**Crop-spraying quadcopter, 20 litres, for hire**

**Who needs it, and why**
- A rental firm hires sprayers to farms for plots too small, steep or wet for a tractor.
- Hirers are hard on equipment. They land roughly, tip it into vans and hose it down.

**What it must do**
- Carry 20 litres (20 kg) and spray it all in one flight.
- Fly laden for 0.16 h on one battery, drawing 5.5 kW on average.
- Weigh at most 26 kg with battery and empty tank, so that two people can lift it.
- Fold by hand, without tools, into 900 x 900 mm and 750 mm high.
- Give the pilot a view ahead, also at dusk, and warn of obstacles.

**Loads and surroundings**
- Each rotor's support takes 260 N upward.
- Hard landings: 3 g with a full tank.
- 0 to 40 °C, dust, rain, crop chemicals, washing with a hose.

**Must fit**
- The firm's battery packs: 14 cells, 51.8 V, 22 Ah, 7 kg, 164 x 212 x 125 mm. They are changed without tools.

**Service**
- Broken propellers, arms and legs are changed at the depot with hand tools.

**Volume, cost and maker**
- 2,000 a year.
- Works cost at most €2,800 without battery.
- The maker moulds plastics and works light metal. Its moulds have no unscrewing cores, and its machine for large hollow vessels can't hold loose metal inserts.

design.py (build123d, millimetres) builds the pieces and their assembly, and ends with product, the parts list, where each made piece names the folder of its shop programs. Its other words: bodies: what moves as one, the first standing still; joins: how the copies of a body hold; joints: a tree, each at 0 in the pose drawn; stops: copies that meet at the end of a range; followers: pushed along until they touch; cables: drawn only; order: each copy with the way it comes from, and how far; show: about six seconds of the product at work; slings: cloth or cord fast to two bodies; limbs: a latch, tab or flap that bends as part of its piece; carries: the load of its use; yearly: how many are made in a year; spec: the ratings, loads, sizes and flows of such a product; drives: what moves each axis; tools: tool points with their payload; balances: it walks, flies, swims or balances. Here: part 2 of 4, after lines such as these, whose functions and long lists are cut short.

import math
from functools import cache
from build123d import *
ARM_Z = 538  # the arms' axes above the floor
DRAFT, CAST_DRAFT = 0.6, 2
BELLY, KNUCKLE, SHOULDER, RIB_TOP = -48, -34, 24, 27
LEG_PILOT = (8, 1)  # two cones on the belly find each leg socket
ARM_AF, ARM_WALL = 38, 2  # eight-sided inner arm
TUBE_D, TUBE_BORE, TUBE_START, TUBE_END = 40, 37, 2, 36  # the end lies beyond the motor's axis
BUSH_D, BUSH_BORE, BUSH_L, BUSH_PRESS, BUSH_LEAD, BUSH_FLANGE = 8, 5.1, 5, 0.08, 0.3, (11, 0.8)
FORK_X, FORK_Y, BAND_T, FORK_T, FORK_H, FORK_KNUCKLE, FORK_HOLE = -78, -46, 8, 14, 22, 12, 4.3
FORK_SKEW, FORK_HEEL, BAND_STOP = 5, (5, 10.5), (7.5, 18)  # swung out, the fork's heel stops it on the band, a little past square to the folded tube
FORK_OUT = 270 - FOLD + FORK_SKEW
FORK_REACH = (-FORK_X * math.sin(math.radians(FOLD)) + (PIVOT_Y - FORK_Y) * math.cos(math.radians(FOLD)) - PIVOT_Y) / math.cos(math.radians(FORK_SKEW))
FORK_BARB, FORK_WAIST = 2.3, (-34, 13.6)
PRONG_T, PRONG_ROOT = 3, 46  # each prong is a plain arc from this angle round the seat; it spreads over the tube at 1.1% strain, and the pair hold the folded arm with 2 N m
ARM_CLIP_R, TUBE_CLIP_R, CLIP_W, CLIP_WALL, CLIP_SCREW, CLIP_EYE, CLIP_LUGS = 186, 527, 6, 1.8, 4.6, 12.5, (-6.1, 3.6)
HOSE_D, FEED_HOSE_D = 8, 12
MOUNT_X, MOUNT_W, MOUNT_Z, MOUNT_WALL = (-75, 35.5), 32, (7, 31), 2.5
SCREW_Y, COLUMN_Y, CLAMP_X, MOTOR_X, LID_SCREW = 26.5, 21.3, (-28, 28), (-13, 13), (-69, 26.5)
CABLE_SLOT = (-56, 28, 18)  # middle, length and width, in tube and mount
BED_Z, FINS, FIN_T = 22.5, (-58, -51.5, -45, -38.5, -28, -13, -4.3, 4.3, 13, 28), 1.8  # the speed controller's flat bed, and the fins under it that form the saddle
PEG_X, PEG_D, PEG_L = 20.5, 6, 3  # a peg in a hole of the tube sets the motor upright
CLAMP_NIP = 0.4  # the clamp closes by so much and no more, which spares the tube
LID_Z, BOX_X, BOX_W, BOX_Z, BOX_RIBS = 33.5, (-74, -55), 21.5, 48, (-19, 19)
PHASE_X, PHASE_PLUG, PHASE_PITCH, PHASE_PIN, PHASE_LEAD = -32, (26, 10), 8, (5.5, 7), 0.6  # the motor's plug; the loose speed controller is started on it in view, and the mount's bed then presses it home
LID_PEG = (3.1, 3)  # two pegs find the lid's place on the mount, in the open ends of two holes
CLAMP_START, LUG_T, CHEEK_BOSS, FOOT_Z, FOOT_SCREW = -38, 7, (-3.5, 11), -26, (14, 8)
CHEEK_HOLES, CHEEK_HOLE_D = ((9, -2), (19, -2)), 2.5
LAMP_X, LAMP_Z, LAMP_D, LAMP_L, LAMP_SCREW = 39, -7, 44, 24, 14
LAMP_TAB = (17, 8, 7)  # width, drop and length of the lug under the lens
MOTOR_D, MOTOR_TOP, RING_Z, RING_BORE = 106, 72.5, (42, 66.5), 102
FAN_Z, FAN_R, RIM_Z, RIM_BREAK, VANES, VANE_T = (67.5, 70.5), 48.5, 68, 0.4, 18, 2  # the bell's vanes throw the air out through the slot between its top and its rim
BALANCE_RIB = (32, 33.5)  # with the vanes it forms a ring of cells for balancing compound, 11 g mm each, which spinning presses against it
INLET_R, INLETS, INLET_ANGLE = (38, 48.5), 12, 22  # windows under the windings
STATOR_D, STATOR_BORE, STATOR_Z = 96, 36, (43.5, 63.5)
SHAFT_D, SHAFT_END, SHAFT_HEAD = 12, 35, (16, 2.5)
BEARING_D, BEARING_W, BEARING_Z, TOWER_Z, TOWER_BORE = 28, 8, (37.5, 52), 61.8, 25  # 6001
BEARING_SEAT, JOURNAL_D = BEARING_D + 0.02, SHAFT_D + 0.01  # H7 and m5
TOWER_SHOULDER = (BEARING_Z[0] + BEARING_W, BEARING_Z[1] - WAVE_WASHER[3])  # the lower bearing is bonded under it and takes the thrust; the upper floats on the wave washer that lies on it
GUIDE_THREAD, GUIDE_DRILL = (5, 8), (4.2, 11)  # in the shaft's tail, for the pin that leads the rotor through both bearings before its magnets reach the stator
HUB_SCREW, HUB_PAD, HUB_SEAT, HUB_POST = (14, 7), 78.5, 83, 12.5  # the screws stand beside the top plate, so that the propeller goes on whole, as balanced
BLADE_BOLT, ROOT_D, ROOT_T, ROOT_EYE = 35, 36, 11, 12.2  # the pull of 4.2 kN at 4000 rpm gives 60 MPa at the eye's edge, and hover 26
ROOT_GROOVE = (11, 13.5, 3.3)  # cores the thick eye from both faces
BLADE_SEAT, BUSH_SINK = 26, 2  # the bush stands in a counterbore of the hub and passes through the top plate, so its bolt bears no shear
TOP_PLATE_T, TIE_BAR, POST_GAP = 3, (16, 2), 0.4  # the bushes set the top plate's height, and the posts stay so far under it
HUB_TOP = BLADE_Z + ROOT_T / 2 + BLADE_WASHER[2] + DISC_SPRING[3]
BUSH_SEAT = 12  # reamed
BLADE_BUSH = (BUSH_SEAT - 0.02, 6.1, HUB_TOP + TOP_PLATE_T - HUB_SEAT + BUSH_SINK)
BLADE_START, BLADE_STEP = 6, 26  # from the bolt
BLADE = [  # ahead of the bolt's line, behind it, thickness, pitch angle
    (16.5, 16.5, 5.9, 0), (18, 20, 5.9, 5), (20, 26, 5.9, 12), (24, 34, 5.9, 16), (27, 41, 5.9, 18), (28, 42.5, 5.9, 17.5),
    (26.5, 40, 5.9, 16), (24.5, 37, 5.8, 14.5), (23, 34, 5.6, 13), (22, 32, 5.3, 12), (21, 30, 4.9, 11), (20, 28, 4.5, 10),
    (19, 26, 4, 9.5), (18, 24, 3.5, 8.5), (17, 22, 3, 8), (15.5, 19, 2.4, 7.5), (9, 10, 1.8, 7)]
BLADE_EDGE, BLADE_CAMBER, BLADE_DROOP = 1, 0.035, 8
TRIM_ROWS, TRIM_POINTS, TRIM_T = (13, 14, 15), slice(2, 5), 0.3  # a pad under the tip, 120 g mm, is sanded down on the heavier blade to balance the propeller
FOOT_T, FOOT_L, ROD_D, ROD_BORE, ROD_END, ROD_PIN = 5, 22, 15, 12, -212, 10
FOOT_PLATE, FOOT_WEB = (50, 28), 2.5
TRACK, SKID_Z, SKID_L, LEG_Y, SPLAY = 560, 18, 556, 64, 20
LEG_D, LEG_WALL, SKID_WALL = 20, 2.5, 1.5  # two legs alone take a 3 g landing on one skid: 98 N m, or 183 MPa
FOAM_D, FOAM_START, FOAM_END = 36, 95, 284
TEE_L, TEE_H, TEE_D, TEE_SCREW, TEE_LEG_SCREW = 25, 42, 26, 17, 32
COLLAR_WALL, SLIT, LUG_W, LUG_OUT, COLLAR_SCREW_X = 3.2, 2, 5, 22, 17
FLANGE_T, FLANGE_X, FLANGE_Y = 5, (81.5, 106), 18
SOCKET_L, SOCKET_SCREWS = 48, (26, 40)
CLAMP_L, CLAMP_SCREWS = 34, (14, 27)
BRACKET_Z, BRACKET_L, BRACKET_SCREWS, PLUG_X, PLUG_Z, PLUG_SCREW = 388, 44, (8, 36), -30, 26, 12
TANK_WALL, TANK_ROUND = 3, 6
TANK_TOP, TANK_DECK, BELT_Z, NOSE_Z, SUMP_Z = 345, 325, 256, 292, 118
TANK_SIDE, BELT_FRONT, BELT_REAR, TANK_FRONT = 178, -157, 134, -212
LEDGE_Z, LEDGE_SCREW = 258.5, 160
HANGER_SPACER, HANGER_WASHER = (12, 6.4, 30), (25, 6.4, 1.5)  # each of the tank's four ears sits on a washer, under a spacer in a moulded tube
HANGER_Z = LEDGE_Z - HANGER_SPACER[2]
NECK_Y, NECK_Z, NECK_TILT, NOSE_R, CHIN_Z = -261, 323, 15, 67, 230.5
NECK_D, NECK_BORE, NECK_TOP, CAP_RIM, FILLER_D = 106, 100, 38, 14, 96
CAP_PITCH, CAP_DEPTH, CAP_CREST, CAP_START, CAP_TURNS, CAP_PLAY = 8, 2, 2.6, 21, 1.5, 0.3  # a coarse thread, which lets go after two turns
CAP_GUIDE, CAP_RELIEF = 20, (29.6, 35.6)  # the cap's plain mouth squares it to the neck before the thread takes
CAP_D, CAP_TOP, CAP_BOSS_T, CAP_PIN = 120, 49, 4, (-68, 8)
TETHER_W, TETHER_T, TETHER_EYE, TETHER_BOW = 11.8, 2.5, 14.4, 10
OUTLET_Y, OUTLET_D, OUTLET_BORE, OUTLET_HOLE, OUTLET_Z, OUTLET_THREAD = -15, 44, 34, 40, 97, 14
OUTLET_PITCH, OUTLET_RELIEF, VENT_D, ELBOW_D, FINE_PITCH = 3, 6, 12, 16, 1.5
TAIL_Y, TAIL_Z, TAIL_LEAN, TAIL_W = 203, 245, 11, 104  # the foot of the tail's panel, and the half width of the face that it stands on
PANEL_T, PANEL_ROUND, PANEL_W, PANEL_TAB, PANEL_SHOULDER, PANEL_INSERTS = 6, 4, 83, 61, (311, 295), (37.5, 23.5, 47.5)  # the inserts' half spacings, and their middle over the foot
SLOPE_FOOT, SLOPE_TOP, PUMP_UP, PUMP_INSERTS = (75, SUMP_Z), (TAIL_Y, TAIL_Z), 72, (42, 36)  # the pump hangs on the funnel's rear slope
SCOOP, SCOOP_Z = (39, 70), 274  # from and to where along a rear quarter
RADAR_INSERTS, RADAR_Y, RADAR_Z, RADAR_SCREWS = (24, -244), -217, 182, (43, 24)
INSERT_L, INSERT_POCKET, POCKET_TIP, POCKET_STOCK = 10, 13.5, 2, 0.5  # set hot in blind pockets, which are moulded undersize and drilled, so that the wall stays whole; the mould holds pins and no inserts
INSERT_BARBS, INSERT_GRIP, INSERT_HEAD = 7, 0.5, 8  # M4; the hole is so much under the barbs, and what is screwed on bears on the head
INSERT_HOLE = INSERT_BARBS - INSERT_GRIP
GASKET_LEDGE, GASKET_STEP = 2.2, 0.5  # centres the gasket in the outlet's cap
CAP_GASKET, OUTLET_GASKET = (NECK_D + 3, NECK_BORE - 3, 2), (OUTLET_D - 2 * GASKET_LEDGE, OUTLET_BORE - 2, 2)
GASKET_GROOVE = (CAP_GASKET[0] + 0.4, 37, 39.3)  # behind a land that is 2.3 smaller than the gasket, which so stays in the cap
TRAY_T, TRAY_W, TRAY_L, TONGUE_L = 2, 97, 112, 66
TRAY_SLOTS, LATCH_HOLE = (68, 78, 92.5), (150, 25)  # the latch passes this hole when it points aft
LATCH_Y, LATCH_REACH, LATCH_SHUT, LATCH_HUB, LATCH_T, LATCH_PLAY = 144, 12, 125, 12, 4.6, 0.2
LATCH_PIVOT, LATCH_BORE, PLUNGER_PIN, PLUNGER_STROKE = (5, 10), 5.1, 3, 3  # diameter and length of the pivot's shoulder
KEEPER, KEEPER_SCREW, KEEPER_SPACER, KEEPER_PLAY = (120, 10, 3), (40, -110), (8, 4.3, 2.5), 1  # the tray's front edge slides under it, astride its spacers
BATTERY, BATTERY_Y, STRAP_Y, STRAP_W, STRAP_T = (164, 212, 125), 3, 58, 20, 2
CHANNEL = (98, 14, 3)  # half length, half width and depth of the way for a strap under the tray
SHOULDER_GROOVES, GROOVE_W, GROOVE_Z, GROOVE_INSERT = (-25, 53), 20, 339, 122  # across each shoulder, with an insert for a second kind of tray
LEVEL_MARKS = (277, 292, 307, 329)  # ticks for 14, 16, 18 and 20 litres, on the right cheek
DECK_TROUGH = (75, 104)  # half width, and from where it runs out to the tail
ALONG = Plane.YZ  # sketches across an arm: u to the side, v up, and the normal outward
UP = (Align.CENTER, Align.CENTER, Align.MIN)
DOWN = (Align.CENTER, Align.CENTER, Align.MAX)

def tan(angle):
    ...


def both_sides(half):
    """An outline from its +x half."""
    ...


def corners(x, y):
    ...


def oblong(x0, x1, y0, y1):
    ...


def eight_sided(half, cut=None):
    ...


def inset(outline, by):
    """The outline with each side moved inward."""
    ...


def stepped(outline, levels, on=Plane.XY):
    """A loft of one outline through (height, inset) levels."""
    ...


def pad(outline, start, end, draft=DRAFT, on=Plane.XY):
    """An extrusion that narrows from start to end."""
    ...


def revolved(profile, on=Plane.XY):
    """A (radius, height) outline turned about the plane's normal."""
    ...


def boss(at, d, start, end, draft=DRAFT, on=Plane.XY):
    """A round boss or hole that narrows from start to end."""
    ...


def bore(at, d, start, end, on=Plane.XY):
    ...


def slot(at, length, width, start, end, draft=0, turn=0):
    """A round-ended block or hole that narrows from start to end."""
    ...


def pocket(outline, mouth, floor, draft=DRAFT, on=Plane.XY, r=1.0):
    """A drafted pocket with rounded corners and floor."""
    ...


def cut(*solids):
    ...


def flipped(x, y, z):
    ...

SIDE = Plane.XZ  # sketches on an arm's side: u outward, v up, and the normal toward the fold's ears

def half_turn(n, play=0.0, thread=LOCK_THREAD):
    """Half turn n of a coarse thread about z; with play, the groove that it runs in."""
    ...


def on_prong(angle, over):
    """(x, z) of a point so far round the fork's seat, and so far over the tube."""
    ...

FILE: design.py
def fork_side(by):
    """The upper half of the fork's outline, drawn in by so much; the tube's seat is cut afterwards."""
    r, x, ear, (waist_x, waist) = TUBE_D / 2, -FORK_REACH, FORK_T / 2 + 0.3, FORK_WAIST
    barb, tip = (x - math.sqrt(r * r - (r - FORK_BARB) ** 2), r - FORK_BARB + by), (x - 17.5 + by, r + 4.2 - by)
    root, middle, top = (on_prong(angle, PRONG_T - by) for angle in (PRONG_ROOT, 70, 95))
    with BuildSketch(SIDE) as side:
        with BuildLine():
            Polyline((x, 0), (-ear - by, 0), (-ear - by, FORK_KNUCKLE + 0.1), (0, FORK_KNUCKLE + 0.1), (0, FORK_H), (-8, FORK_H))
            back = ThreePointArc(root, middle, top)
            Spline((-8, FORK_H), (-16, 19.4 - by), (waist_x, waist - by), root, tangents=((-1, -0.2), back % 0), tangent_scalars=(1, 1))
            TangentArc(top, tip, tangent=back % 1)
            Polyline(tip, (x - 18.5 + by, r + 1.4 + by), barb, (x, 0))  # the lip leads the tube in
        make_face()
    return side.sketch.face().outer_wire()


def fork_seat(y):
    """It widens from the middle by its draft, and along the fork by as much as lets the tube lie askew."""
    r = TUBE_D / 2 / math.cos(math.radians(FORK_SKEW))
    return Wire([Edge.make_ellipse(r + abs(y) * tan(FORK_SKEW + 1), r + abs(y) * tan(1), Plane((-FORK_REACH, y, 0), SIDE.x_dir, SIDE.z_dir))])


@cache
def make_stowage_fork():
    half, (thick, long), heel = FORK_T / 2, FORK_HEEL, Vector(BAND_T / 2, BAND_STOP[0]).rotate(Axis.Z, -FORK_OUT).X
    with BuildPart() as fork:
        add(Solid.make_loft([Pos(0, y, 0) * fork_side(abs(y) * tan(1)) for y in (-half, 0, half)], ruled=True))
        add([bore((0, 0), FORK_T, FORK_KNUCKLE + 0.1, FORK_H), pad(oblong(heel - thick, heel, FORK_KNUCKLE + 0.1, FORK_H), 0, long, 0, SIDE)])
        cut(Solid.make_loft([fork_seat(y) for y in (-half - 1, 0, half + 1)], ruled=True))
        columns = {-12.2: (17.4, 18.6), -20: (14.6, 16.6), -28: (12, 13.6)}  # with the top of each upper cell, at its two ends
        cells = [oblong(u - 2.9, u + 2.9, 0.9, 6.4) for u in columns] + [[(u - 2.9, 8.2), (u + 2.9, 8.2), (u + 2.9, b), (u - 2.9, a)] for u, (a, b) in columns.items()]
        cells += [[(-39.2, 0.9), (-33.4, 0.9), (-33.4, 6.4), (-40.2, 6.4)], [(-41, 8.2), (-33.4, 8.2), (-33.4, 11), (-42.4, 11)]]  # these follow the seat
        cut(*(pocket(cell, way * half, way, 1, SIDE) for cell in [*cells, oblong(-7.6, -4.8, 14.2, 20)] for way in (1, -1)))
        mirror(about=Plane.XY)
        cut(bore((0, 0), FORK_HOLE, -FORK_H, FORK_H))
    return fork.part


def clip_screw_hole(d):
    """It passes the screw in one jaw, and is its pilot in the other."""
    at = (-d / 2 - CLIP_SCREW, 0)
    return bore(at, 2.4, 0, CLIP_LUGS[1], ALONG).fuse(bore(at, 1.7, 0, CLIP_LUGS[0], ALONG))


def hose_clip(d, sides=0):
    """A slit band for a tube or an eight-sided arm. Its two jaws form an eye, which opens for a hose or leads when the screw is out."""
    with BuildPart() as clip:
        with BuildSketch():
            for size, mode in ((d / 2 + CLIP_WALL, Mode.ADD), (d / 2, Mode.SUBTRACT)):
                if sides:
                    Polygon(*eight_sided(size), align=None, mode=mode)
                else:
                    Circle(size, mode=mode)
            Polygon(*oblong(-CLIP_LUGS[1], CLIP_LUGS[1], -d / 2 - CLIP_EYE, -d / 2 - 0.5), align=None)
            Polygon(*oblong(CLIP_LUGS[0], 0, -d / 2 - CLIP_SCREW - 2.4, -d / 2 - 0.3), align=None)
            with Locations((0, -d / 2 - CLIP_EYE)):
                Circle(HOSE_D / 2 + 1.6)
                Circle(HOSE_D / 2 + 0.1, mode=Mode.SUBTRACT)
            Polygon(*oblong(-0.6, 0.6, -d / 2 - 2 * CLIP_EYE, 0), align=None, mode=Mode.SUBTRACT)
        extrude(amount=CLIP_W / 2, both=True)
        cut(clip_screw_hole(d))
    return clip.part


@cache
def make_arm_clip():
    return hose_clip(ARM_AF, 8)


@cache
def make_tube_clip():
    return hose_clip(TUBE_D)


@cache
def make_leg_clip():
    return hose_clip(LEG_D)


# ================================================================ drive
CLAMP_SCREWS_AT = [(x, side * SCREW_Y) for x in CLAMP_X for side in (1, -1)]
MOTOR_SCREWS_AT = [(x, side * SCREW_Y) for x in MOTOR_X for side in (1, -1)]
LID_SCREWS_AT = [(LID_SCREW[0], side * LID_SCREW[1]) for side in (1, -1)]
LID_PEGS_AT = CLAMP_SCREWS_AT[1:3]
LAMP = Plane((LAMP_X, 0, LAMP_Z), (0, 1, 0), (1, 0, 0))


def mount_plan(by=0.0):
    x0, x1 = MOUNT_X
    return inset([(x0 + 2, -MOUNT_W), (x1 - 2, -MOUNT_W), (x1, 2 - MOUNT_W), (x1, MOUNT_W - 2), (x1 - 2, MOUNT_W), (x0 + 2, MOUNT_W), (x0, MOUNT_W - 2), (x0, 2 - MOUNT_W)], by)


def mount_room(mouth, floor):
    """The room between the screw columns, over the bed or under it."""
    (x0, x1), beyond = MOUNT_X, mouth + math.copysign(1, mouth - floor)
    room = pad(oblong(x0 + 2.2, x1 - 2.2, 2.2 - MOUNT_W, MOUNT_W - 2.2), mouth, floor, CAST_DRAFT)
    columns = [(x0 - 5, LID_SCREW[0] + 5), *((x - 5, x + 5) for x in (CLAMP_X[0], *MOTOR_X)), (CLAMP_X[1] - 5, x1 + 5)]
    return room.cut(*(pad(oblong(a, b, *sorted((side * COLUMN_Y, side * 40))), floor, beyond, CAST_DRAFT) for a, b in columns for side in (1, -1)))


def fin_pockets():
    """Open to the air on both sides of the tube."""
    (x, length, width), under, tip = CABLE_SLOT, BED_Z - MOUNT_WALL, MOUNT_Z[0] - 1
    half = FIN_T / 2 + (under - tip) * tan(CAST_DRAFT)
    fins = [pad(oblong(at - half, at + half, -40, 40), under, tip, CAST_DRAFT) for at in FINS]
    round_slot = pad(oblong(MOUNT_X[0] - 5, x + length / 2 + 2.5, -width / 2 - 3.5, width / 2 + 3.5), under, tip, CAST_DRAFT)
    return mount_room(MOUNT_Z[0], under).cut(*fins, round_slot).solids()


@cache
def cast_motor_mount():
    (x0, x1), (low, top) = MOUNT_X, MOUNT_Z
    x, length, width = CABLE_SLOT
    with BuildPart() as mount:
        add(pad(mount_plan(), top, low, 1))
        cut(bore((0, 0), TUBE_D, x0 - 1, x1 + 1, ALONG))  # the saddle fits a 40 mm tube
        cut(mount_room(top, BED_Z), *fin_pockets(), slot((x, 0), length + 0.6, width + 0.6, BED_Z, TUBE_D / 2 - 4, CAST_DRAFT))
        add(boss((PEG_X, 0), PEG_D - 0.05, TUBE_D / 2 + 1, TUBE_D / 2 - PEG_L, 1))
        for places, d in ((CLAMP_SCREWS_AT + LID_SCREWS_AT, 3.1), (MOTOR_SCREWS_AT, 4)):  # cored leads for the drills
            cut(*(boss(p, d, a, (low + top) / 2, 1.2) for p in places for a in (low, top)))
    return mount.part


@cache
def make_motor_mount():
    low, top = MOUNT_Z
    with BuildPart() as mount:
        add(cast_motor_mount())
        cut(*(bore(p, 4.5, low, top) for p in MOTOR_SCREWS_AT))
        cut(*(bore(p, 4, low, low + 12) for p in CLAMP_SCREWS_AT), *(bore(p, 3.3, low, top) for p in CLAMP_SCREWS_AT))
        cut(*(bore(p, 4, top - 10, top) for p in LID_SCREWS_AT), *(bore(p, 3.3, low, top) for p in LID_SCREWS_AT))
    return mount.part


def lid_box(by=0.0):
    return pad(inset(oblong(*BOX_X, -BOX_W, BOX_W), by), MOUNT_Z[1], BOX_Z - by, 3)


def phase_hole(start, end, draft=CAST_DRAFT):
    """The way for the motor's plug, at its size where it ends."""
    more = 0.3 + 2 * abs(end - start) * tan(draft)
    return slot((PHASE_X, 0), PHASE_PLUG[0] + more, PHASE_PLUG[1] + more, start, end, draft, 90)


@cache
def make_mount_lid():
    top, tip, (d, length) = MOUNT_Z[1], BEARING_Z[0] - 0.5, LID_PEG
    with BuildPart() as lid:
        add(pad(mount_plan(), top, LID_Z, CAST_DRAFT))
        add(lid_box())
        fillet(lid.edges().group_by(Axis.Z)[-1], 1.5)
        rib_side = [(BOX_X[1] - 2, LID_Z - 1), (BOX_X[1] + 7, LID_Z - 1), (BOX_X[1] + 7, LID_Z + 0.5), (BOX_X[1] - 2, BOX_Z - 3)]
        add([pad(oblong(BOX_X[1] - 2, BOX_X[1] + 8, y - 1.3, y + 1.3), top, BOX_Z, CAST_DRAFT) & pad(rib_side, -40, 40, 0, SIDE) for y in BOX_RIBS])
        cut(lid_box(1.8))
        add(boss((0, 0), BEARING_D - 0.1, LID_Z, tip, 1).cut(boss((0, 0), 22.6, tip + 0.1, LID_Z, 3)))  # centres the motor
        add([boss(p, d, top, top - length, 3) for p in LID_PEGS_AT])
        cut(*(boss(p, 4.7, LID_Z, top, 2) for p in MOTOR_SCREWS_AT + LID_SCREWS_AT), phase_hole(LID_Z, top))
    return lid.part


@cache
def cast_tube_clamp():
    r = TUBE_D / 2
    with BuildPart() as clamp:
        add(revolved([(0, CLAMP_START), (r, CLAMP_START), (r + 3, CLAMP_START + 0.6), (r + 3, LAMP_X), (0, LAMP_X)], ALONG) & pad(oblong(-40, 40, -40, 40), 0, -40, 0))
        top = MOUNT_Z[0] - CLAMP_NIP
        for x, y in CLAMP_SCREWS_AT:
            for inner, end in ((r - 4, -LUG_T), (r + 0.2, top)):
                add(pad([(x + u, math.copysign(v, y)) for u, v in both_sides([(5, inner), (5, SCREW_Y + 3.5), (3.5, SCREW_Y + 5)])], 0, end, CAST_DRAFT))
        for side in (1, -1):  # cheeks, each with a round boss
            add(pad(oblong(CLAMP_START + 0.6, MOUNT_X[1] - 1, *sorted((side * (r + 0.2), side * (r + 3)))), 0, top, CAST_DRAFT))
            add(boss((CHEEK_BOSS[0], 0), CHEEK_BOSS[1], side * (r + 1.5), side * (r + 4.5), 10, SIDE))
        x, y = FOOT_SCREW
        add([pad(oblong(side * x - 3.6, side * x + 3.6, -y - 4.4, y + 4.4), -15, FOOT_Z, CAST_DRAFT) for side in (1, -1)])  # bars for the nozzle's foot
        cut(revolved([(0, -45), (r, -45), (r, TUBE_END + 1.5), (0, TUBE_END + 1.5)], ALONG))
        with BuildSketch(LAMP) as end:  # the lamp's seat, and the tube's stop
            Circle(LAMP_D / 2)
            with Locations((0, -LAMP_Z)):
                Circle(r + 0.5)
            make_hull()
        wall = extrude(amount=-4, mode=Mode.PRIVATE)
        add(wall & pad([(TUBE_END + 0.3, -40), (LAMP_X, -40), (LAMP_X, 30), (TUBE_END + 0.7, 30), (TUBE_END, -r)], -40, 40, 0, SIDE))
        cut(*(boss(p, 4.8, end, 0, 2) for p in CLAMP_SCREWS_AT for end in (-LUG_T, LUG_T)), boss((0, 6), 5, 0, -5, 2, LAMP))
    return clamp.part


@cache
def make_tube_clamp():
    with BuildPart() as clamp:
        add(cast_tube_clamp())
        cut(*(bore(p, 3, FOOT_Z, 0) for p in corners(*FOOT_SCREW)), *(bore((y, 0), 2.5, 0, -5, LAMP) for y in (LAMP_SCREW, -LAMP_SCREW)))
        cut(*(bore(p, CHEEK_HOLE_D, -MOUNT_W, MOUNT_W, SIDE) for p in CHEEK_HOLES))
    return clamp.part


def lens_room():
    r = LAMP_D / 2
    room = revolved([(0, 0), (r - 2, 0), (r - 2.8, LAMP_L - 8), (r - 6.5, LAMP_L - 4.5), (0, LAMP_L - 2.2)])
    return room.cut(*(boss((x, 0), 9.4, LAMP_L, 0) for x in (LAMP_SCREW, -LAMP_SCREW)), *(pad(oblong(*sorted((x, 2 * x)), -3.6, 3.6), LAMP_L, 0) for x in (LAMP_SCREW, -LAMP_SCREW)))


@cache
def make_lamp_lens():
    r = LAMP_D / 2
    with BuildPart() as lens:
        add(revolved([(0, 0), (r, 0), (r - 0.8, LAMP_L - 7), (r - 4, LAMP_L - 3.5), (r - 4.3, LAMP_L - 1), (r - 6, LAMP_L - 1), (r - 6.5, LAMP_L - 2), (0, LAMP_L)]))
        add([Rot(0, 0, k * 30) * pad(oblong(r - 2, r + 0.7, -0.8, 0.8), 0, LAMP_L - 8, 1) for k in range(12)])
        add(pad(oblong(-LAMP_TAB[0] / 2, LAMP_TAB[0] / 2, -r - LAMP_TAB[1], 2 - r), 0, LAMP_TAB[2], 1).cut(pad(oblong(2 - LAMP_TAB[0] / 2, LAMP_TAB[0] / 2 - 2, 2 - r - LAMP_TAB[1], -r - 1), LAMP_TAB[2], 2, 1)))
        cut(lens_room())
        cut(*(boss((x, 0), 5.8, LAMP_L, 3) for x in (LAMP_SCREW, -LAMP_SCREW)), *(bore((x, 0), 2.8, 0, 4) for x in (LAMP_SCREW, -LAMP_SCREW)))
    return lens.part


def inlets(more=0.0):
    """The windows in the motor's base, all round but at the plug."""
    (inner, outer), half = INLET_R, tan(INLET_ANGLE / 2)
    window = pad(inset([(inner, -inner * half), (outer - 1, -outer * half), (outer, 0), (outer - 1, outer * half), (inner, inner * half)], -more), LID_Z + 5, LID_Z - 1, 3)
    return [Rot(0, 0, 180 + k * 360 / INLETS) * window for k in range(1, INLETS)]


def motor_base(stock=0.0):
    """With stock: the casting, with its draft."""
    r, seat, tower, lean = MOTOR_D / 2 - 1, BEARING_SEAT / 2, STATOR_BORE / 2 - 0.02, stock * 1.5
    low, under, over = LID_Z - stock, TOWER_SHOULDER[0] - stock, TOWER_SHOULDER[1] + stock
    inside = [(seat + 0.5 - 2 * stock, TOWER_Z), (seat - stock, TOWER_Z - 0.5), (seat - stock - lean / 2, over), (TOWER_BORE / 2 - stock - lean / 3, over), (TOWER_BORE / 2 - stock, under),
              (seat - stock - lean / 2, under), (seat - stock, low + 0.5), (seat + 0.5 - 2 * stock, low)]
    outside = [(r - 5 - 1.25 * stock, low), (r, LID_Z + 4), (r - 0.15, RING_Z[0] - 1), (r - 2.2, RING_Z[0] - 1), (r - 2.5, LID_Z + 5), (r - 5.5, LID_Z + 3), (20.4, LID_Z + 3), (20, STATOR_Z[0] + stock), (tower + stock + lean, STATOR_Z[0] + stock), (tower + stock, TOWER_Z - 0.5), (tower - 0.5 + 2 * stock, TOWER_Z)]
    with BuildPart() as base:
        add(revolved(inside + outside))
        add([boss(p, 8.6, LID_Z + 2, RING_Z[0] - 0.5, CAST_DRAFT) for p in MOTOR_SCREWS_AT])
        cut(phase_hole(LID_Z + 4, low - 1), *inlets())
    return base.part


@cache
def make_motor_base():
    with BuildPart() as base:
        add(motor_base())
        cut(*(bore(p, 4, LID_Z, RING_Z[0]) for p in MOTOR_SCREWS_AT))
    return base.part


BELL_NOSE = BEARING_Z[1] + BEARING_W


def motor_bell(stock=0.0):
    """With stock: the casting, with its draft."""
    r, spigot, hole, lean = MOTOR_D / 2, RING_BORE / 2 - 0.02, SHAFT_D / 2, stock
    (low, under), skirt, half = FAN_Z, STATOR_Z[1] + 0.2, VANE_T / 2
    rim = [(r + stock, RIM_Z)] if stock else [(r, RIM_Z - RIM_BREAK), (r - RIM_BREAK, RIM_Z)]
    with BuildPart() as bell:
        add(revolved([(hole - stock, MOTOR_TOP + stock), (hole - stock - lean, BELL_NOSE - stock), (8.3, BELL_NOSE - stock), (8.6, MOTOR_TOP - 6.5), (19.5, MOTOR_TOP - 6.5), (23, under),
                      (FAN_R, under), (FAN_R - 0.1, MOTOR_TOP - 0.6), (FAN_R - 0.7 + stock, MOTOR_TOP + stock)]))
        add(revolved([(FAN_R + 0.2, RIM_Z), (FAN_R + 0.5, skirt), (spigot + stock, skirt), (spigot + stock + lean / 2, RING_Z[1] - stock), (r + stock, RING_Z[1] - stock), *rim]))
        vane = pad(oblong(19, FAN_R - 0.5, -half, half), under, low, CAST_DRAFT)
        tip = pad([(FAN_R - 1, low), (FAN_R + 3.5, low), (FAN_R + 3.5, RIM_Z + 0.5), (FAN_R + 1.5, under), (FAN_R - 1, under)], -half - 0.1, half + 0.1, 0, SIDE)  # both halves of the die meet on it
        add([Rot(0, 0, k * 360 / VANES) * part for k in range(VANES) for part in (vane, tip)])
        add(revolved([(BALANCE_RIB[0], low), (BALANCE_RIB[1], low), (BALANCE_RIB[1] + 0.2, under), (BALANCE_RIB[0] - 0.2, under)]))
    return bell.part


@cache
def make_motor_bell():
    with BuildPart() as bell:
        add(motor_bell())
        cut(*(bore(p, 4, BELL_NOSE, MOTOR_TOP) for p in corners(*HUB_SCREW)))
    return bell.part


def shaft_profile():
    """. The bell is pressed on under the head; the groove takes a DIN 471 circlip."""
    r, (head, high), groove = JOURNAL_D / 2, SHAFT_HEAD, BEARING_Z[0]
    return [(r - 0.4, SHAFT_END), (r, SHAFT_END + 0.4), (r, groove - 1.1), (5.75, groove - 1.1), (5.75, groove), (r, groove), (r, BELL_NOSE), (r + 0.02, BELL_NOSE + 0.5), (r + 0.02, MOTOR_TOP),
            (head / 2 - 0.02, MOTOR_TOP), (head / 2 - 0.02, MOTOR_TOP + high - 0.5), (head / 2 - 0.5, MOTOR_TOP + high)]


@cache
def make_motor_shaft():
    with BuildPart() as shaft:
        add(revolved([(0, SHAFT_END), *shaft_profile(), (0, MOTOR_TOP + SHAFT_HEAD[1])]))
        d, deep = GUIDE_THREAD
        cut(bore((0, 0), d, SHAFT_END, SHAFT_END + deep), bore((0, 0), GUIDE_DRILL[0], SHAFT_END, SHAFT_END + GUIDE_DRILL[1]))
    return shaft.part


def ring(outer, inner, height):
    with BuildPart() as part:
        with BuildSketch():
            Circle(outer / 2)
            Circle(inner / 2, mode=Mode.SUBTRACT)
        extrude(amount=height)
    return part.part


SPACER = (16, SHAFT_D + 0.1, BEARING_Z[1] - BEARING_Z[0] - BEARING_W)  # between the inner rings


@cache
def make_bearing_spacer():
    return ring(*SPACER)


def hub_levels():
    """(outline, top) of the pad, the bar and the two posts under the top plate."""
    with BuildSketch() as posts:
        with Locations((0, HUB_POST), (0, -HUB_POST)):
            Circle(4)
    with BuildSketch() as lowest:
        Circle(20.5)
        SlotCenterToCenter(2 * BLADE_BOLT, BLADE_SEAT, rotation=90)
        fillet(lowest.vertices().filter_by(lambda v: 10 < abs(v.Y) < 20), 6)
    with BuildSketch() as bar:
        Rectangle(12, 2 * BLADE_BOLT)
        with Locations((0, BLADE_BOLT), (0, -BLADE_BOLT)):
            Circle(BLADE_SEAT / 2)
        fillet(bar.vertices().filter_by(lambda v: abs(abs(v.X) - 6) < 0.01), 4.5)
    return [(lowest.sketch, HUB_PAD), (bar.sketch, HUB_SEAT), (posts.sketch, HUB_TOP - POST_GAP)]


@cache
def make_propeller_hub():
    with BuildPart() as hub:
        for outline, top in hub_levels():
            extrude(outline, top - MOTOR_TOP)
        cut(bore((0, 0), SHAFT_HEAD[0], 0, HUB_TOP), *(bore(p, 4.5, 0, HUB_TOP) for p in corners(*HUB_SCREW)))
        for y in (BLADE_BOLT, -BLADE_BOLT):
            cut(bore((0, y), 6, 0, HUB_TOP), bore((0, y), BUSH_SEAT, HUB_SEAT - BUSH_SINK - MOTOR_TOP, HUB_TOP))
    return hub.part

def top_plate(hole):
    with BuildPart() as plate:
        with BuildSketch() as plan:
            Rectangle(19, 2 * BLADE_BOLT)
            with Locations((0, BLADE_BOLT), (0, -BLADE_BOLT)):
                Circle(BLADE_SEAT / 2 + 1)
            fillet(plan.vertices().filter_by(lambda v: abs(abs(v.X) - 9.5) < 0.01), 15)
            with Locations((0, BLADE_BOLT), (0, -BLADE_BOLT)):
                Circle(hole / 2, mode=Mode.SUBTRACT)
        extrude(amount=TOP_PLATE_T)
    return plate.part


@cache
def make_top_plate():
    return top_plate(BUSH_SEAT)


@cache
def make_tie_bar():
    """The bolts clamp it on the bushes, and it holds the top plate down on the springs."""
    width, thickness = TIE_BAR
    with BuildPart() as bar:
        with BuildSketch():
            SlotCenterToCenter(2 * BLADE_BOLT, width, rotation=90)
            with Locations((0, BLADE_BOLT), (0, -BLADE_BOLT)):
                Circle(6.4 / 2, mode=Mode.SUBTRACT)
        extrude(amount=thickness)
    return bar.part


@cache
def make_blade_bush():
    outer, inner, length = BLADE_BUSH
    with BuildPart() as bush:
        add(ring(outer, inner, length))
        chamfer(bush.edges().group_by(Axis.Z)[-1].sort_by(SortBy.RADIUS)[-1], BUSH_LEAD)
    return bush.part


def blade_line(k, hand, side):
    """Points from the trailing to the leading edge of row k: on the top (side 1), the underside (-1) or between them (0)."""
    ahead, behind, thick, angle = BLADE[k]
    points = []
    for u in (0, 0.12, 0.3, 0.5, 0.68, 0.82, 0.92, 0.975, 1):
        x, back = -behind + u * (ahead + behind), 1 - u
        fullness = 2.6 * math.sqrt(back) * (1 - back)
        middle = x * tan(angle) + 4 * BLADE_CAMBER * (ahead + behind) * u * back * min(angle / 10, 1) - BLADE_DROOP * (k / (len(BLADE) - 1)) ** 2
        points.append(Vector(-hand * x, BLADE_START + k * BLADE_STEP, middle + side * (BLADE_EDGE + (thick - BLADE_EDGE) * fullness) / 2))
    return points


def blade(hand):
    """A blade along +y from its bolt."""
    def section(k):
        top, under = blade_line(k, hand, 1), blade_line(k, hand, -1)
        return Wire([Edge.make_spline(top), Edge.make_line(top[-1], under[-1]), Edge.make_spline(under[::-1]), Edge.make_line(under[0], top[0])])

    def trim_pad(k):
        face, middle = [p - Vector(0, 0, TRIM_T) for p in blade_line(k, hand, -1)[TRIM_POINTS]], blade_line(k, hand, 0)[TRIM_POINTS]
        return Wire([Edge.make_spline(face), *Wire.make_polygon([face[-1], middle[-1], middle[0], face[0]], close=False).edges()])

    r, half, neck, (inner, outer, deep) = ROOT_D / 2, ROOT_T / 2, BLADE[0][2] / 2 - 0.15, ROOT_GROOVE
    with BuildPart() as part:
        Cylinder(r, ROOT_T)
        add(pad([(-r, -half), (0, -half), (r / 2, -neck), (r, -neck), (r, neck), (r / 2, neck), (0, half), (-r, half)], -r, r, 0, ALONG), mode=Mode.INTERSECT)  # runs down to the neck
        add(Solid.make_loft([section(k) for k in range(len(BLADE))]))
        add(Solid.make_loft([trim_pad(k) for k in TRIM_ROWS]))
        cut(*(boss((0, 0), 2 * outer, side * ROOT_T, side * (half - deep), 2) for side in (1, -1)))
        add([boss((0, 0), 2 * inner, 0, side * half, 2) for side in (1, -1)])
        Hole(ROOT_EYE / 2)
    return part.part


@cache
def make_blade_ccw():
    return blade(1)


@cache
def make_blade_cw():
    return blade(-1)


@cache
def make_nozzle_foot():
    with BuildPart() as foot:
        with BuildSketch():
            RectangleRounded(*FOOT_PLATE, 3)
        extrude(amount=-FOOT_WEB)
        with BuildSketch():
            RectangleRounded(2 * FOOT_SCREW[0] + 10, 2 * FOOT_SCREW[1] + 10, 5)
        extrude(amount=-FOOT_T)
        cut(*(bore(p, 3.4, 0, -FOOT_T) for p in corners(*FOOT_SCREW)))
        add(boss((0, 0), ROD_D + 6.2, -FOOT_T, -FOOT_T - FOOT_L))
        fillet([edge for edge in foot.edges().filter_by(GeomType.CIRCLE) if edge.radius > ROD_D / 2 and edge.center().Z > -FOOT_T - 1], 1.5)  # the socket's root
        cut(boss((0, 0), ROD_D + 0.55, -FOOT_T - FOOT_L, -FOOT_T), bore((0, -FOOT_T - ROD_PIN), 3.4, -15, 15, SIDE))
    return foot.part


ROD_L = FOOT_Z - FOOT_T - ROD_END


@cache
def make_nozzle_rod():
    with BuildPart() as rod:
        add(ring(ROD_D, ROD_BORE, ROD_L))
        cut(*(bore((0, z), 3.4, -15, 15, SIDE) for z in (ROD_PIN, ROD_L - ROD_PIN)))
    return rod.part


# ================================================================ landing gear
SPLAY_SIN, SPLAY_COS = math.sin(math.radians(SPLAY)), math.cos(math.radians(SPLAY))
LEG_START = LEG_D / 2 + 0.3


def up_leg(z):
    """How far up a leg, from the skid's axis, it reaches this height."""
    return (z - SKID_Z) / SPLAY_COS


def leg_x(z):
    return TRACK / 2 - up_leg(z) * SPLAY_SIN


LEG_L = up_leg(ARM_Z + BELLY) - LEG_START


@cache
def make_leg():
    with BuildPart() as leg:
        add(ring(LEG_D, LEG_D - 2 * LEG_WALL, LEG_L + 10))
        split(bisect_by=Plane((0, 0, LEG_L), z_dir=(SPLAY_SIN, 0, SPLAY_COS)), keep=Keep.BOTTOM)  # mitred to bear on the body
        cut(bore((0, TEE_LEG_SCREW - LEG_START), 3.4, -15, 15, ALONG))
    return leg.part


SKID_HOLES = [side * LEG_Y + way * TEE_SCREW for side in (1, -1) for way in (1, -1)]


@cache
def make_skid():
    with BuildPart() as skid:
        with BuildSketch(SIDE):
            Circle(LEG_D / 2)
            Circle(LEG_D / 2 - SKID_WALL, mode=Mode.SUBTRACT)
        extrude(amount=SKID_L / 2, both=True)
        cut(*(bore((y, 0), 3.4, -15, 15, ALONG) for y in SKID_HOLES))
    return skid.part


@cache
def make_skid_sleeve():
    length = FOAM_END - FOAM_START
    with BuildPart() as sleeve:
        Cylinder(FOAM_D / 2, length, align=UP)
        fillet(sleeve.edges().filter_by(GeomType.CIRCLE), 4)
        Cylinder(LEG_D / 2 - 0.2, SKID_L / 2 - FOAM_START, align=UP, mode=Mode.SUBTRACT)  # stretched over the skid
    return sleeve.part


TEE_SCREWS = [(TEE_SCREW, 0), (-TEE_SCREW, 0), (0, TEE_LEG_SCREW)]
TEE_GAP, TEE_SEAT = 0.4, TEE_D / 2 - 0.4


@cache
def make_tee_half():
    r, tube = TEE_D / 2, LEG_D / 2
    with BuildPart() as tee:
        add(revolved([(0, -TEE_L), (tube, -TEE_L), (r, 1 - TEE_L), (r, TEE_L - 1), (tube, TEE_L), (0, TEE_L)], SIDE))
        add(revolved([(0, 0), (r - 0.2, 0), (r - 0.2, TEE_H - 5), (r + 1, TEE_H - 4), (r + 1, TEE_H - 1), (tube, TEE_H), (0, TEE_H)]))
        add([boss(p, 8.4, 0, TEE_SEAT, 1, ALONG) for p in TEE_SCREWS])
        cut(*(boss(p, 9.4, TEE_SEAT + 2, TEE_SEAT, 10, ALONG) for p in TEE_SCREWS))
        split(bisect_by=ALONG.offset(TEE_GAP))
        cut(bore((0, 0), LEG_D, -30, 30, SIDE), bore((0, 0), LEG_D, 0, 50), *(bore(p, 3.4, 0, 20, ALONG) for p in TEE_SCREWS))
    return tee.part


def collar_core(length):
    """The slit of a leg collar, and its bore as moulded: undersize, and drafted both ways from the middle."""
    r, waist = LEG_D / 2 - 0.65, length / 2
    core = revolved([(0, -30), (r + (waist + 30) * tan(1), -30), (r, waist), (r + (waist + 1) * tan(1), length + 1), (0, length + 1)])
    return core, pad(oblong(0, LUG_OUT + 2, -SLIT / 2 - 0.3, SLIT / 2 + 0.3), length + 1, -30)


def collar(length, foot):
    """A slit collar along z, with its screw lugs toward +x, standing on the plane foot."""
    with BuildPart() as part:
        add(boss((0, 0), LEG_D + 2 * COLLAR_WALL + 1.4, -12, length, 1))
        add(pad([(0, -LUG_W - 0.3), (LUG_OUT - 1.5, -LUG_W - 0.3), (LUG_OUT, -LUG_W + 1), (LUG_OUT, LUG_W - 1), (LUG_OUT - 1.5, LUG_W + 0.3), (0, LUG_W + 0.3)], -12, length))
        split(bisect_by=foot)
    return part.part


def lug_y(z):
    return LUG_W + 0.3 - (z + 12) * tan(DRAFT)


def drilled_collar(moulding, screws, *holes):
    with BuildPart() as part:
        add(moulding)
        cut(bore((0, 0), LEG_D, -30, 60), *(bore((COLLAR_SCREW_X, z), 3.4, -10, 10, SIDE) for z in screws), *holes)
    return part.part


SOCKET_FOOT = Plane((0, 0, 0), (SPLAY_COS, 0, SPLAY_SIN), (-SPLAY_SIN, 0, SPLAY_COS))  # the body's underside, seen from a leg socket
CLAMP_FOOT = Plane((0, 0, 0), (SPLAY_COS, 0, -SPLAY_SIN), (SPLAY_SIN, 0, SPLAY_COS))  # level, seen from a tank clamp
FLANGE_HOLES = [(x - leg_x(ARM_Z + BELLY), side * FLANGE_Y) for x in FLANGE_X for side in (1, -1)]
TAB_HOLE = (LEDGE_SCREW - leg_x(LEDGE_Z), 0)


def flange(outline, foot):
    """A plate on the plane foot, whose edges run along the leg."""
    plan = [(x * SPLAY_COS, y) for x, y in outline]
    return pad(plan, -20, 20).split(foot).split(foot.offset(FLANGE_T), Keep.BOTTOM)


@cache
def moulded_leg_socket():
    with BuildPart() as socket:
        add(collar(SOCKET_L, SOCKET_FOOT))
        add(flange([(-33, -21), (-30, -24), (2, -24), (16, -10), (16, 10), (2, 24), (-30, 24), (-33, 21)], SOCKET_FOOT))
        cut(*collar_core(SOCKET_L))
    return socket.part


@cache
def make_leg_socket():
    return drilled_collar(moulded_leg_socket(), SOCKET_SCREWS, *(bore(p, 4.2, -1, FLANGE_T + 0.5, SOCKET_FOOT) for p in FLANGE_HOLES),
                          *(boss(p, LEG_PILOT[0], 0, 2.5, 45, SOCKET_FOOT) for p in FLANGE_HOLES[:2]))


@cache
def moulded_tank_clamp():
    x = TAB_HOLE[0]
    with BuildPart() as clamp:
        add(collar(CLAMP_L, CLAMP_FOOT))
        add(flange([(x - 9, -7), (x - 5, -11.5), (0, -11.5), (0, 11.5), (x - 5, 11.5), (x - 9, 7)], CLAMP_FOOT))
        for y in (6.8, -6.8):  # gussets, which keep the tank's nut from turning
            add(pad(oblong(x - 4, 0, y - 1.7, y + 1.7), -20, CLAMP_L).split(CLAMP_FOOT.offset(1)).split(Plane((-13, 0, CLAMP_L - 2), z_dir=(-1, 0, 1)), Keep.BOTTOM))
        cut(*collar_core(CLAMP_L))
    return clamp.part


@cache
def make_tank_clamp():
    return drilled_collar(moulded_tank_clamp(), CLAMP_SCREWS, bore(TAB_HOLE, 6.6, -1, FLANGE_T + 0.5, CLAMP_FOOT))


PLUG_HOLES = [(PLUG_X + side * PLUG_SCREW, PLUG_Z) for side in (1, -1)]


@cache
def moulded_plug_bracket():
    with BuildPart() as bracket:
        add(collar(BRACKET_L, Plane.XY))
        add(pad(oblong(PLUG_X - 17, -11, -2.7, 2.7), 0, BRACKET_L))
        cut(*collar_core(BRACKET_L), pad(oblong(PLUG_X - 8.2, PLUG_X + 8.2, -5, 5), BRACKET_L + 1, PLUG_Z - 16.2))
    return bracket.part


@cache
def make_plug_bracket():
    return drilled_collar(moulded_plug_bracket(), BRACKET_SCREWS, *(bore(p, 3.4, -5, 5, SIDE) for p in PLUG_HOLES))


# ================================================================ tank
NECK = Plane((0, NECK_Y, NECK_Z), (1, 0, 0), (0, -math.sin(math.radians(NECK_TILT)), math.cos(math.radians(NECK_TILT))))
REAR = Plane((0, TAIL_Y, TAIL_Z), (-1, 0, 0), (0, 1, tan(TAIL_LEAN)))  # the face of the tail's panel
SLOPE_WAY = Vector(0, *SLOPE_TOP) - Vector(0, *SLOPE_FOOT)
SLOPE = Plane(Vector(0, *SLOPE_FOOT) + SLOPE_WAY.normalized() * PUMP_UP, (1, 0, 0), Vector(1, 0, 0).cross(SLOPE_WAY))


def level(z):
    return [(0, 0, z), (1, 0, z), (0, 1, z)]


def across(a, b):
    """A facet that runs across the aircraft through two (y, z) points."""
    return [(0, *a), (1, *a), (0, *b)]


def cell(inside, facets, under, r=TANK_ROUND):
    """A convex block round a point, cut by facets (three points each, and their mirror images), with rounded edges; or what lies so deep under it."""
    block = Solid.make_box(900, 900, 900, Plane(Vector(inside) - Vector(450, 450, 450)))
    for points in facets:
        for side in (1, -1):
            a, b, c = (Vector(side * x, y, z) for x, y, z in points)
            normal = (b - a).cross(c - a).normalized()
            normal *= math.copysign(1, normal.dot(a - Vector(inside)))
            if side > 0 or abs(normal.X) > 1e-6:
                block = block.split(Plane(a - normal * r, z_dir=normal), Keep.BOTTOM)
    return block.solid().offset_3d(None, r - under, kind=Kind.ARC)


def recess(outline, floor, under, mouth=TANK_TOP + 10):
    """A pocket with rounded corners, open to the top, or to a mouth below it."""
    r = TANK_ROUND / 2
    return stepped(outline, [(floor + math.copysign(r, mouth - floor), r), (mouth, r - 4.5)]).offset_3d(None, r + under, kind=Kind.ARC)


def on_tail(x, z, behind=0.0):
    """A point on the tail's panel, or so far behind it."""
    return x, TAIL_Y - behind - (z - TAIL_Z) * tan(TAIL_LEAN), z


def tail_facet(a, b):
    """A side of the tail's panel through two (x, z) points on its face; it flares by 30 degrees."""
    out = (Vector(*b) - Vector(*a)).normalized().rotate(Axis.Z, -90) * PANEL_T * tan(30)
    return [on_tail(*a), on_tail(*b), on_tail(a[0] + out.X, a[1] + out.Y, PANEL_T)]


def tank_form(under=0.0):
    """The tank's outer shape, or what lies so deep under it."""
    brow, shoulder, haunch = (101, -196, TANK_TOP), (146, -147, TANK_TOP), (146, 100, TANK_TOP)
    cheek, fore, aft = (111, TANK_FRONT, NOSE_Z), (TANK_SIDE, BELT_FRONT, BELT_Z), (TANK_SIDE, BELT_REAR, BELT_Z)
    tail, crown = on_tail(TAIL_W, TAIL_Z, PANEL_T), on_tail(TAIL_W - 13, TANK_DECK, PANEL_T)
    low = [(100, -204, 205), (173, -150, 212), (173, 100, 212)]
    sump = [(56, -70, SUMP_Z), (66, -55, SUMP_Z)]
    slope, trough = across(SLOPE_FOOT, SLOPE_TOP), TANK_DECK - CHANNEL[2]
    facets = [level(SUMP_Z), across(brow[1:], cheek[1:]), [brow, shoulder, fore], [shoulder, haunch, fore], [crown, aft, tail], across(tail[1:], crown[1:]),
              across(cheek[1:], low[0][1:]), [cheek, fore, low[1]], [fore, aft, low[1]], [aft, tail, low[2]],
              across(low[0][1:], sump[0][1:]), [low[0], low[1], sump[1]], [low[1], low[2], sump[1]], slope]
    main = cell((0, 0, BELT_Z), [level(TANK_TOP), *facets], under)
    a, f = (104, -206, NOSE_Z), (62, -256, NOSE_Z)
    cheeks = cell((0, -200, 270), [[a, f, (70, -204, 312)], [a, f, (92, -206, 222)], across((-282, 200), (-282, 300)), across((-170, 200), (-170, 300)), [a, (104, -170, NOSE_Z), (96, -170, 220)],
                                   across((-250, 246), (-200, 223)), level(318)], under)
    (high, wide), face = PANEL_SHOULDER, [across(on_tail(0, TAIL_Z, behind)[1:], on_tail(0, TANK_DECK, behind)[1:]) for behind in (0, 24)]
    panel = [cell(on_tail(0, 290, 12), [*face, *sides], under, PANEL_ROUND) for sides in (
        [slope, level(high + 8), tail_facet((PANEL_W, TAIL_Z), (PANEL_W - 2, wide)), tail_facet((PANEL_W - 2, wide), (PANEL_TAB, high))],
        [level(270), level(trough), tail_facet((PANEL_TAB, high), (PANEL_TAB, trough))])]
    with BuildPart() as nose:
        for z, r, back in ((CHIN_Z + under, NOSE_R - 24 - 0.7 * under, 28 - 0.2 * under), (NOSE_Z + 0.3 * under, NOSE_R - under, 0), (TANK_TOP - under, NOSE_R - 1.5 - under, 0)):
            y, root = NECK_Y + back, TANK_FRONT - 2 + 0.35 * under
            with BuildSketch(Plane.XY.offset(z)):
                with BuildLine():
                    Polyline(*both_sides([(r, y), (r, root), (r + 22, root + 27), (r + 22, root + 44)]))  # flared into the tank's front
                    ThreePointArc((-r, y), (0, y - r), (r, y))
                make_face()
        loft(ruled=True)
        split(bisect_by=NECK.offset(-under), keep=Keep.BOTTOM)
    with BuildPart() as form:
        add([main, cheeks, nose.part])
        bay = both_sides([(92, -116), (101, -107), (101, 96), (112, 110), (170, 110), (170, 260)])  # the battery's place, open to the rear
        cut(stepped(bay, [(TANK_DECK - under, -under * 0.55), (TANK_TOP + 2, -9 - under * 1.2)]))
        fillet([edge for edge in form.edges().group_by(Axis.Z)[-1] if abs(edge.center().X) < 125 and edge.center().Y > -140], TANK_ROUND - under)  # the bay's rim
        fillet([edge for edge in form.edges().filter_by_position(Axis.Z, TANK_DECK - under - 0.01, TANK_DECK - under + 0.01) if edge.center().Y > 112 + under], TANK_ROUND - under)  # the deck's edge
        for x, y in corners(1, LEG_Y):  # an ear between the room for a tank clamp and the room for its washer
            cut(recess(oblong(*sorted((x * (LEDGE_SCREW - 13), x * 200)), y - 16, y + 16), LEDGE_Z, under))
            cut(recess(oblong(*sorted((x * (LEDGE_SCREW - 16), x * 200)), y - 16, y + 16), HANGER_Z, under, SUMP_Z))
            cut(boss((x * LEDGE_SCREW, y), HANGER_SPACER[0] + 1.4 + 2 * under, HANGER_Z - 1, LEDGE_Z + 1, 1))
        reach, half, deep = CHANNEL
        cut(*(recess(oblong(-reach, reach, y - half, y + half), TANK_DECK - deep, under) for y in (STRAP_Y, -STRAP_Y)))
        cut(recess(oblong(-DECK_TROUGH[0], DECK_TROUGH[0], DECK_TROUGH[1], 240), trough, under))
        add(panel)
        for side in (1, -1):
            cut(*(recess(oblong(*sorted((side * TRAY_W, side * TANK_SIDE)), y - GROOVE_W / 2, y + GROOVE_W / 2), GROOVE_Z, under) for y in SHOULDER_GROOVES))
        for plan in (oblong(-32, 32, -26, 26), oblong(METER_X - 16, METER_X + 40, PUMP_PORT[1] - 6, PUMP_PORT[1] + 6)):  # clear the screw heads of pump and meter
            cut(stepped(plan, [(3 + under, -under * 0.4), (-1, -4 - under * 1.4)], SLOPE))
        quarter = Plane(crown, Plane(crown, z_dir=(Vector(aft) - Vector(crown)).cross(Vector(tail) - Vector(crown))).z_dir.cross(Vector(0, 0, 1)), (0, 0, 1))  # along the deck's edge
        for side in (1, -1):  # a scoop in each rear quarter
            scoop = [quarter.from_local_coords(p) for p in oblong(*SCOOP, 1, 40)]
            cut(recess([(side * p.X, p.Y) for p in scoop], SCOOP_Z, under))
        if not under:
            start, ahead, below = (Vector(-x, y, z) for x, y, z in (shoulder, brow, fore))
            wall = Plane(start, ahead - start, (below - start).cross(ahead - start))
            cut(*(pad(oblong(9, 25, v - 1.8, v + 1.8), 0, -0.4, 75, wall) for v in ((z - TANK_TOP) / wall.y_dir.Z for z in LEVEL_MARKS)))
    return form.part


def tank_inserts():
    """The place of every insert, with z out of the wall."""
    across_panel, up_panel, middle = PANEL_INSERTS
    return [Pos(0, LATCH_Y, TANK_DECK - CHANNEL[2]), *(Pos(side * KEEPER_SCREW[0], KEEPER_SCREW[1], TANK_DECK) for side in (1, -1)),
            *(SLOPE.location * flipped(x, y, 0) for x, y in corners(*PUMP_INSERTS)), *(flipped(side * RADAR_INSERTS[0], RADAR_INSERTS[1], CHIN_Z) for side in (1, -1)),
            *(REAR.location * Pos(x, middle + y, 0) for x, y in corners(across_panel, up_panel)), *(Pos(side * GROOVE_INSERT, y, GROOVE_Z) for y in SHOULDER_GROOVES for side in (1, -1))]


def insert_room(under=0.0):
    """An insert's pocket as moulded, or with the plastic that melts over its pin."""
    with BuildPart() as room:
        Cylinder((INSERT_HOLE - POCKET_STOCK) / 2 + under, INSERT_POCKET + under, align=DOWN)
        fillet(room.edges().sort_by(Axis.Z)[0], POCKET_TIP + under)
    return room.part


def insert_hole(depth):
    """An insert's pocket as drilled and countersunk, to that depth."""
    r, head = INSERT_HOLE / 2, INSERT_HEAD / 2
    return revolved([(0, 0), (head, 0), (r, r - head), (r, -depth), (0, -depth)])


@cache
def moulded_tank():
    _, y, z = on_tail(0, TANK_DECK - CHANNEL[2] - TANK_WALL - 1)
    web = pad(both_sides([(1.6, -INSERT_POCKET - 0.6), (3.8, 1.8 - INSERT_POCKET), (5.5, -2)]), -3, 2, 0)  # the wall bridges from the panel's upper pockets to the deck
    webs = [Pos(side * PANEL_INSERTS[0], y, z) * web for side in (1, -1)]
    with BuildPart() as tank:
        add(tank_form())
        cut(tank_form(TANK_WALL).cut(*(at * insert_room(TANK_WALL) for at in tank_inserts()), *webs))
        cut(*(at * insert_room() for at in tank_inserts()))
    return tank.part


@cache
def make_tank():
    with BuildPart() as tank:
        add(moulded_tank())
        cut(bore((0, 0), FILLER_D, 1, -TANK_WALL - 1, NECK), bore((0, OUTLET_Y), OUTLET_HOLE, SUMP_Z - 1, SUMP_Z + TANK_WALL + 1))
        cut(*(at * insert_hole(INSERT_L + 1) for at in tank_inserts()))
    return tank.part


CAP_THREAD = (NECK_D, CAP_PITCH, CAP_DEPTH, CAP_CREST, CAP_START)


@cache
def moulded_filler_neck():  # welded on because the tank's mould can't release a leaning neck
    r, inner, hole, (y, z) = NECK_D / 2, NECK_BORE / 2, FILLER_D / 2, CAP_PIN
    inside = [(hole - 2.4, -TANK_WALL), (hole - 2.5, 3), (inner - 0.4, 3), (inner, NECK_TOP)]
    with BuildPart() as neck:
        add(revolved([*inside, (r - 0.4, NECK_TOP), (r, NECK_TOP - 1), (r, 3.4), (r + 8, 2.4), (r + 8, 0), (hole - 0.05, 0), (hole - 0.15, -TANK_WALL)]))
        for n in range(round(2 * CAP_TURNS)):
            add(half_turn(n, thread=CAP_THREAD))
        add([pad(oblong(x - 1.8, x + 1.8, 0, z + 5), r - 1.5, 5 - y, on=SIDE) for x in (7.8, -7.8)])
    return neck.part


@cache
def make_filler_neck():
    with BuildPart() as neck:
        add(moulded_filler_neck())
        cut(bore(CAP_PIN, 3.4, -12, 12, ALONG))
    return neck.part


CAP_SEAT = NECK_TOP + 1.6  # on its gasket
TETHER_Z = (CAP_TOP + 0.25, CAP_TOP + 0.25 + TETHER_T)


CAP_GROOVE_D = NECK_D + 2 * (CAP_DEPTH + CAP_PLAY)


def cap_room():
    r, mouth = NECK_D / 2 + CAP_PLAY, CAP_GROOVE_D / 2 + 0.1
    wall = [(mouth + 0.6, CAP_RIM), (mouth + 0.1, CAP_RIM + 0.6), (mouth, CAP_GUIDE - 1.2), (r + 0.25, CAP_GUIDE), (r, CAP_SEAT)]
    return revolved([(0, CAP_RIM), *wall, (r - 5.5, CAP_SEAT), (r - 7.5, CAP_SEAT + 2), (11, CAP_TOP - CAP_BOSS_T), (VENT_D / 2 + 0.2, CAP_TOP - CAP_BOSS_T), (VENT_D / 2 + 0.1, CAP_TOP), (0, CAP_TOP)])


@cache
def moulded_filler_cap():
    r, low = CAP_D / 2, CAP_RIM
    with BuildPart() as cap:
        add(revolved([(0, low), (r - 2, low), (r - 2.4, CAP_SEAT + 1), (r - 5, CAP_SEAT + 3), (r - 13, CAP_SEAT + 4.8), (14, CAP_TOP - 1.4), (13, CAP_TOP), (0, CAP_TOP)]))
        add([Rot(0, 0, k * 30) * pad([(r - 4, -8), (r - 0.8, -4), (r - 0.8, 4), (r - 4, 8)], low, CAP_SEAT, 1) for k in range(12)])  # grips
        add([Rot(0, 0, 30 + k * 60) * pad([(12, CAP_TOP - 3), (r - 9, CAP_SEAT + 3), (r - 9, CAP_SEAT + 4.6), (r - 13, CAP_SEAT + 6.2), (12, CAP_TOP - 0.2)], -1.2, 1.2, 0, SIDE) for k in range(6)])
        add(revolved([(r - 16, CAP_SEAT + 4), (r - 8, CAP_SEAT + 3), (r - 10.5, CAP_SEAT + 5.9), (r - 14.5, CAP_SEAT + 5.9)]))  # the raised band in which the ribs end
        cut(cap_room())
    return cap.part


@cache
def make_filler_cap():  # the thread and the gasket's groove are cut, for want of an unscrewing core
    with BuildPart() as cap:
        add(moulded_filler_cap())
        cut(bore((0, 0), CAP_GROOVE_D + 0.1, *CAP_RELIEF), bore((0, 0), *GASKET_GROOVE))
        for n in range(-2, round(2 * CAP_TURNS)):
            cut(half_turn(n, CAP_PLAY, CAP_THREAD))
    return cap.part


@cache
def make_cap_gasket():
    return ring(*CAP_GASKET)


@cache
def make_cap_tether():
    """A soft strap. The cap turns in its eye, and its bow gives the length that the cap needs to rise off the thread."""
    (y, z), (low, top), half = CAP_PIN, TETHER_Z, TETHER_W / 2
    with BuildPart() as tether:
        with BuildSketch(ALONG):
            with BuildLine():
                FilletPolyline((-9, (low + top) / 2), (-20, (low + top) / 2), (y - TETHER_BOW, CAP_SEAT + 5), (y - TETHER_BOW, z + 12), CAP_PIN, radius=12)
                offset(amount=TETHER_T / 2)
            make_face()
        extrude(amount=half, both=True)
        add([bore(CAP_PIN, 9, -half, half, ALONG), bore((0, 0), 24, low, top)])
        cut(bore((0, 0), TETHER_EYE, low, top), bore(CAP_PIN, 3.2, -half, half, ALONG))
    return tether.part


OUTLET_SEAT, OUTLET_TOP = -1.6, SUMP_Z - OUTLET_Z  # the cap on its gasket; the tank's floor


def outlet_neck(stock=0.0):
    """Spin-welded into the sump. With stock: the moulding, before its thread is turned."""
    r, inner, hole, top = OUTLET_D / 2, OUTLET_BORE / 2, OUTLET_HOLE / 2, OUTLET_TOP
    thread = [(r - 1 + stock, 0), (r + stock, 1), (r + 3.5 * stock, OUTLET_THREAD + 2)]
    with BuildPart() as neck:
        add(revolved([(inner - 0.3, top + TANK_WALL), (inner, 0), *thread, (r + 0.35, OUTLET_THREAD + 2.35), (r + 0.4, top - 2.5), (r + 4.9, top - 2.5), (r + 5, top), (hole - 0.05, top), (hole - 0.15, top + TANK_WALL)]))
    return neck.part


@cache
def make_outlet_neck():
    return outlet_neck()


def outlet_cap(stock=0.0):
    """With stock: as moulded, before the threads are cut."""
    r, hole, high = OUTLET_D / 2, ELBOW_D / 2, OUTLET_THREAD
    inside = [(hole - 0.65 * stock, -10), (hole - 0.6 * stock, OUTLET_SEAT), (r - GASKET_LEDGE, OUTLET_SEAT), (r - GASKET_LEDGE, OUTLET_SEAT + GASKET_STEP),
              (r - 1.15 * stock, OUTLET_SEAT + GASKET_STEP), (r - stock, high - 0.6 - stock), (r + 0.6, high)]
    with BuildPart() as cap:
        add(revolved([*inside, (r + 3, high), (r + 2.8, -3.6), (r + 1.8, -4.6), (11.6, -4.6), (11.5, -10)]))
        add([Rot(0, 0, k * 30) * pad(oblong(r + 2, r + 4.4, -1, 1), high, -3) for k in range(12)])
    return cap.part


@cache
def make_outlet_cap():
    return outlet_cap()


@cache
def make_outlet_gasket():
    return ring(*OUTLET_GASKET)


LATCH = Pos(0, LATCH_Y, TANK_DECK + TRAY_T + LATCH_PLAY) * Rot(0, 0, LATCH_SHUT)  # under its arm, which points along y
PLUNGER = LATCH * Pos(0, LATCH_REACH, LATCH_T)


@cache
def make_battery_tray():
    (x, y), notch = KEEPER_SCREW, KEEPER_SPACER[0] + KEEPER_PLAY
    with BuildPart() as tray:
        with BuildSketch() as plan:
            Polygon(*both_sides([(TRAY_W - 8, -TRAY_L), (TRAY_W, 8 - TRAY_L), (TRAY_W, TRAY_L), (40, TRAY_L), (20, TRAY_L + TONGUE_L)]), align=None)
            fillet(plan.vertices(), 6)
            with Locations((x, y + KEEPER_PLAY / 2 - 5), (-x, y + KEEPER_PLAY / 2 - 5)):
                SlotCenterToCenter(10, notch, rotation=90, mode=Mode.SUBTRACT)
            with Locations((0, LATCH_HOLE[0])):
                Circle(LATCH_HOLE[1] / 2, mode=Mode.SUBTRACT)
            with Locations((PLUNGER.position.X, PLUNGER.position.Y)):  # for the plunger's pin
                Circle((PLUNGER_PIN + 0.3) / 2, mode=Mode.SUBTRACT)
            with Locations(*((u, v) for u in (0, *TRAY_SLOTS, *(-u for u in TRAY_SLOTS)) for v in (-STRAP_Y, 0, STRAP_Y))):
                SlotOverall(STRAP_W + 8, 4, rotation=90, mode=Mode.SUBTRACT)
            for side in (1, -1):
                with Locations(*((side * 34, -56 + k * 17) for k in range(8))):
                    SlotOverall(43, 4, rotation=side * 30, mode=Mode.SUBTRACT)
        extrude(amount=TRAY_T)
    return tray.part
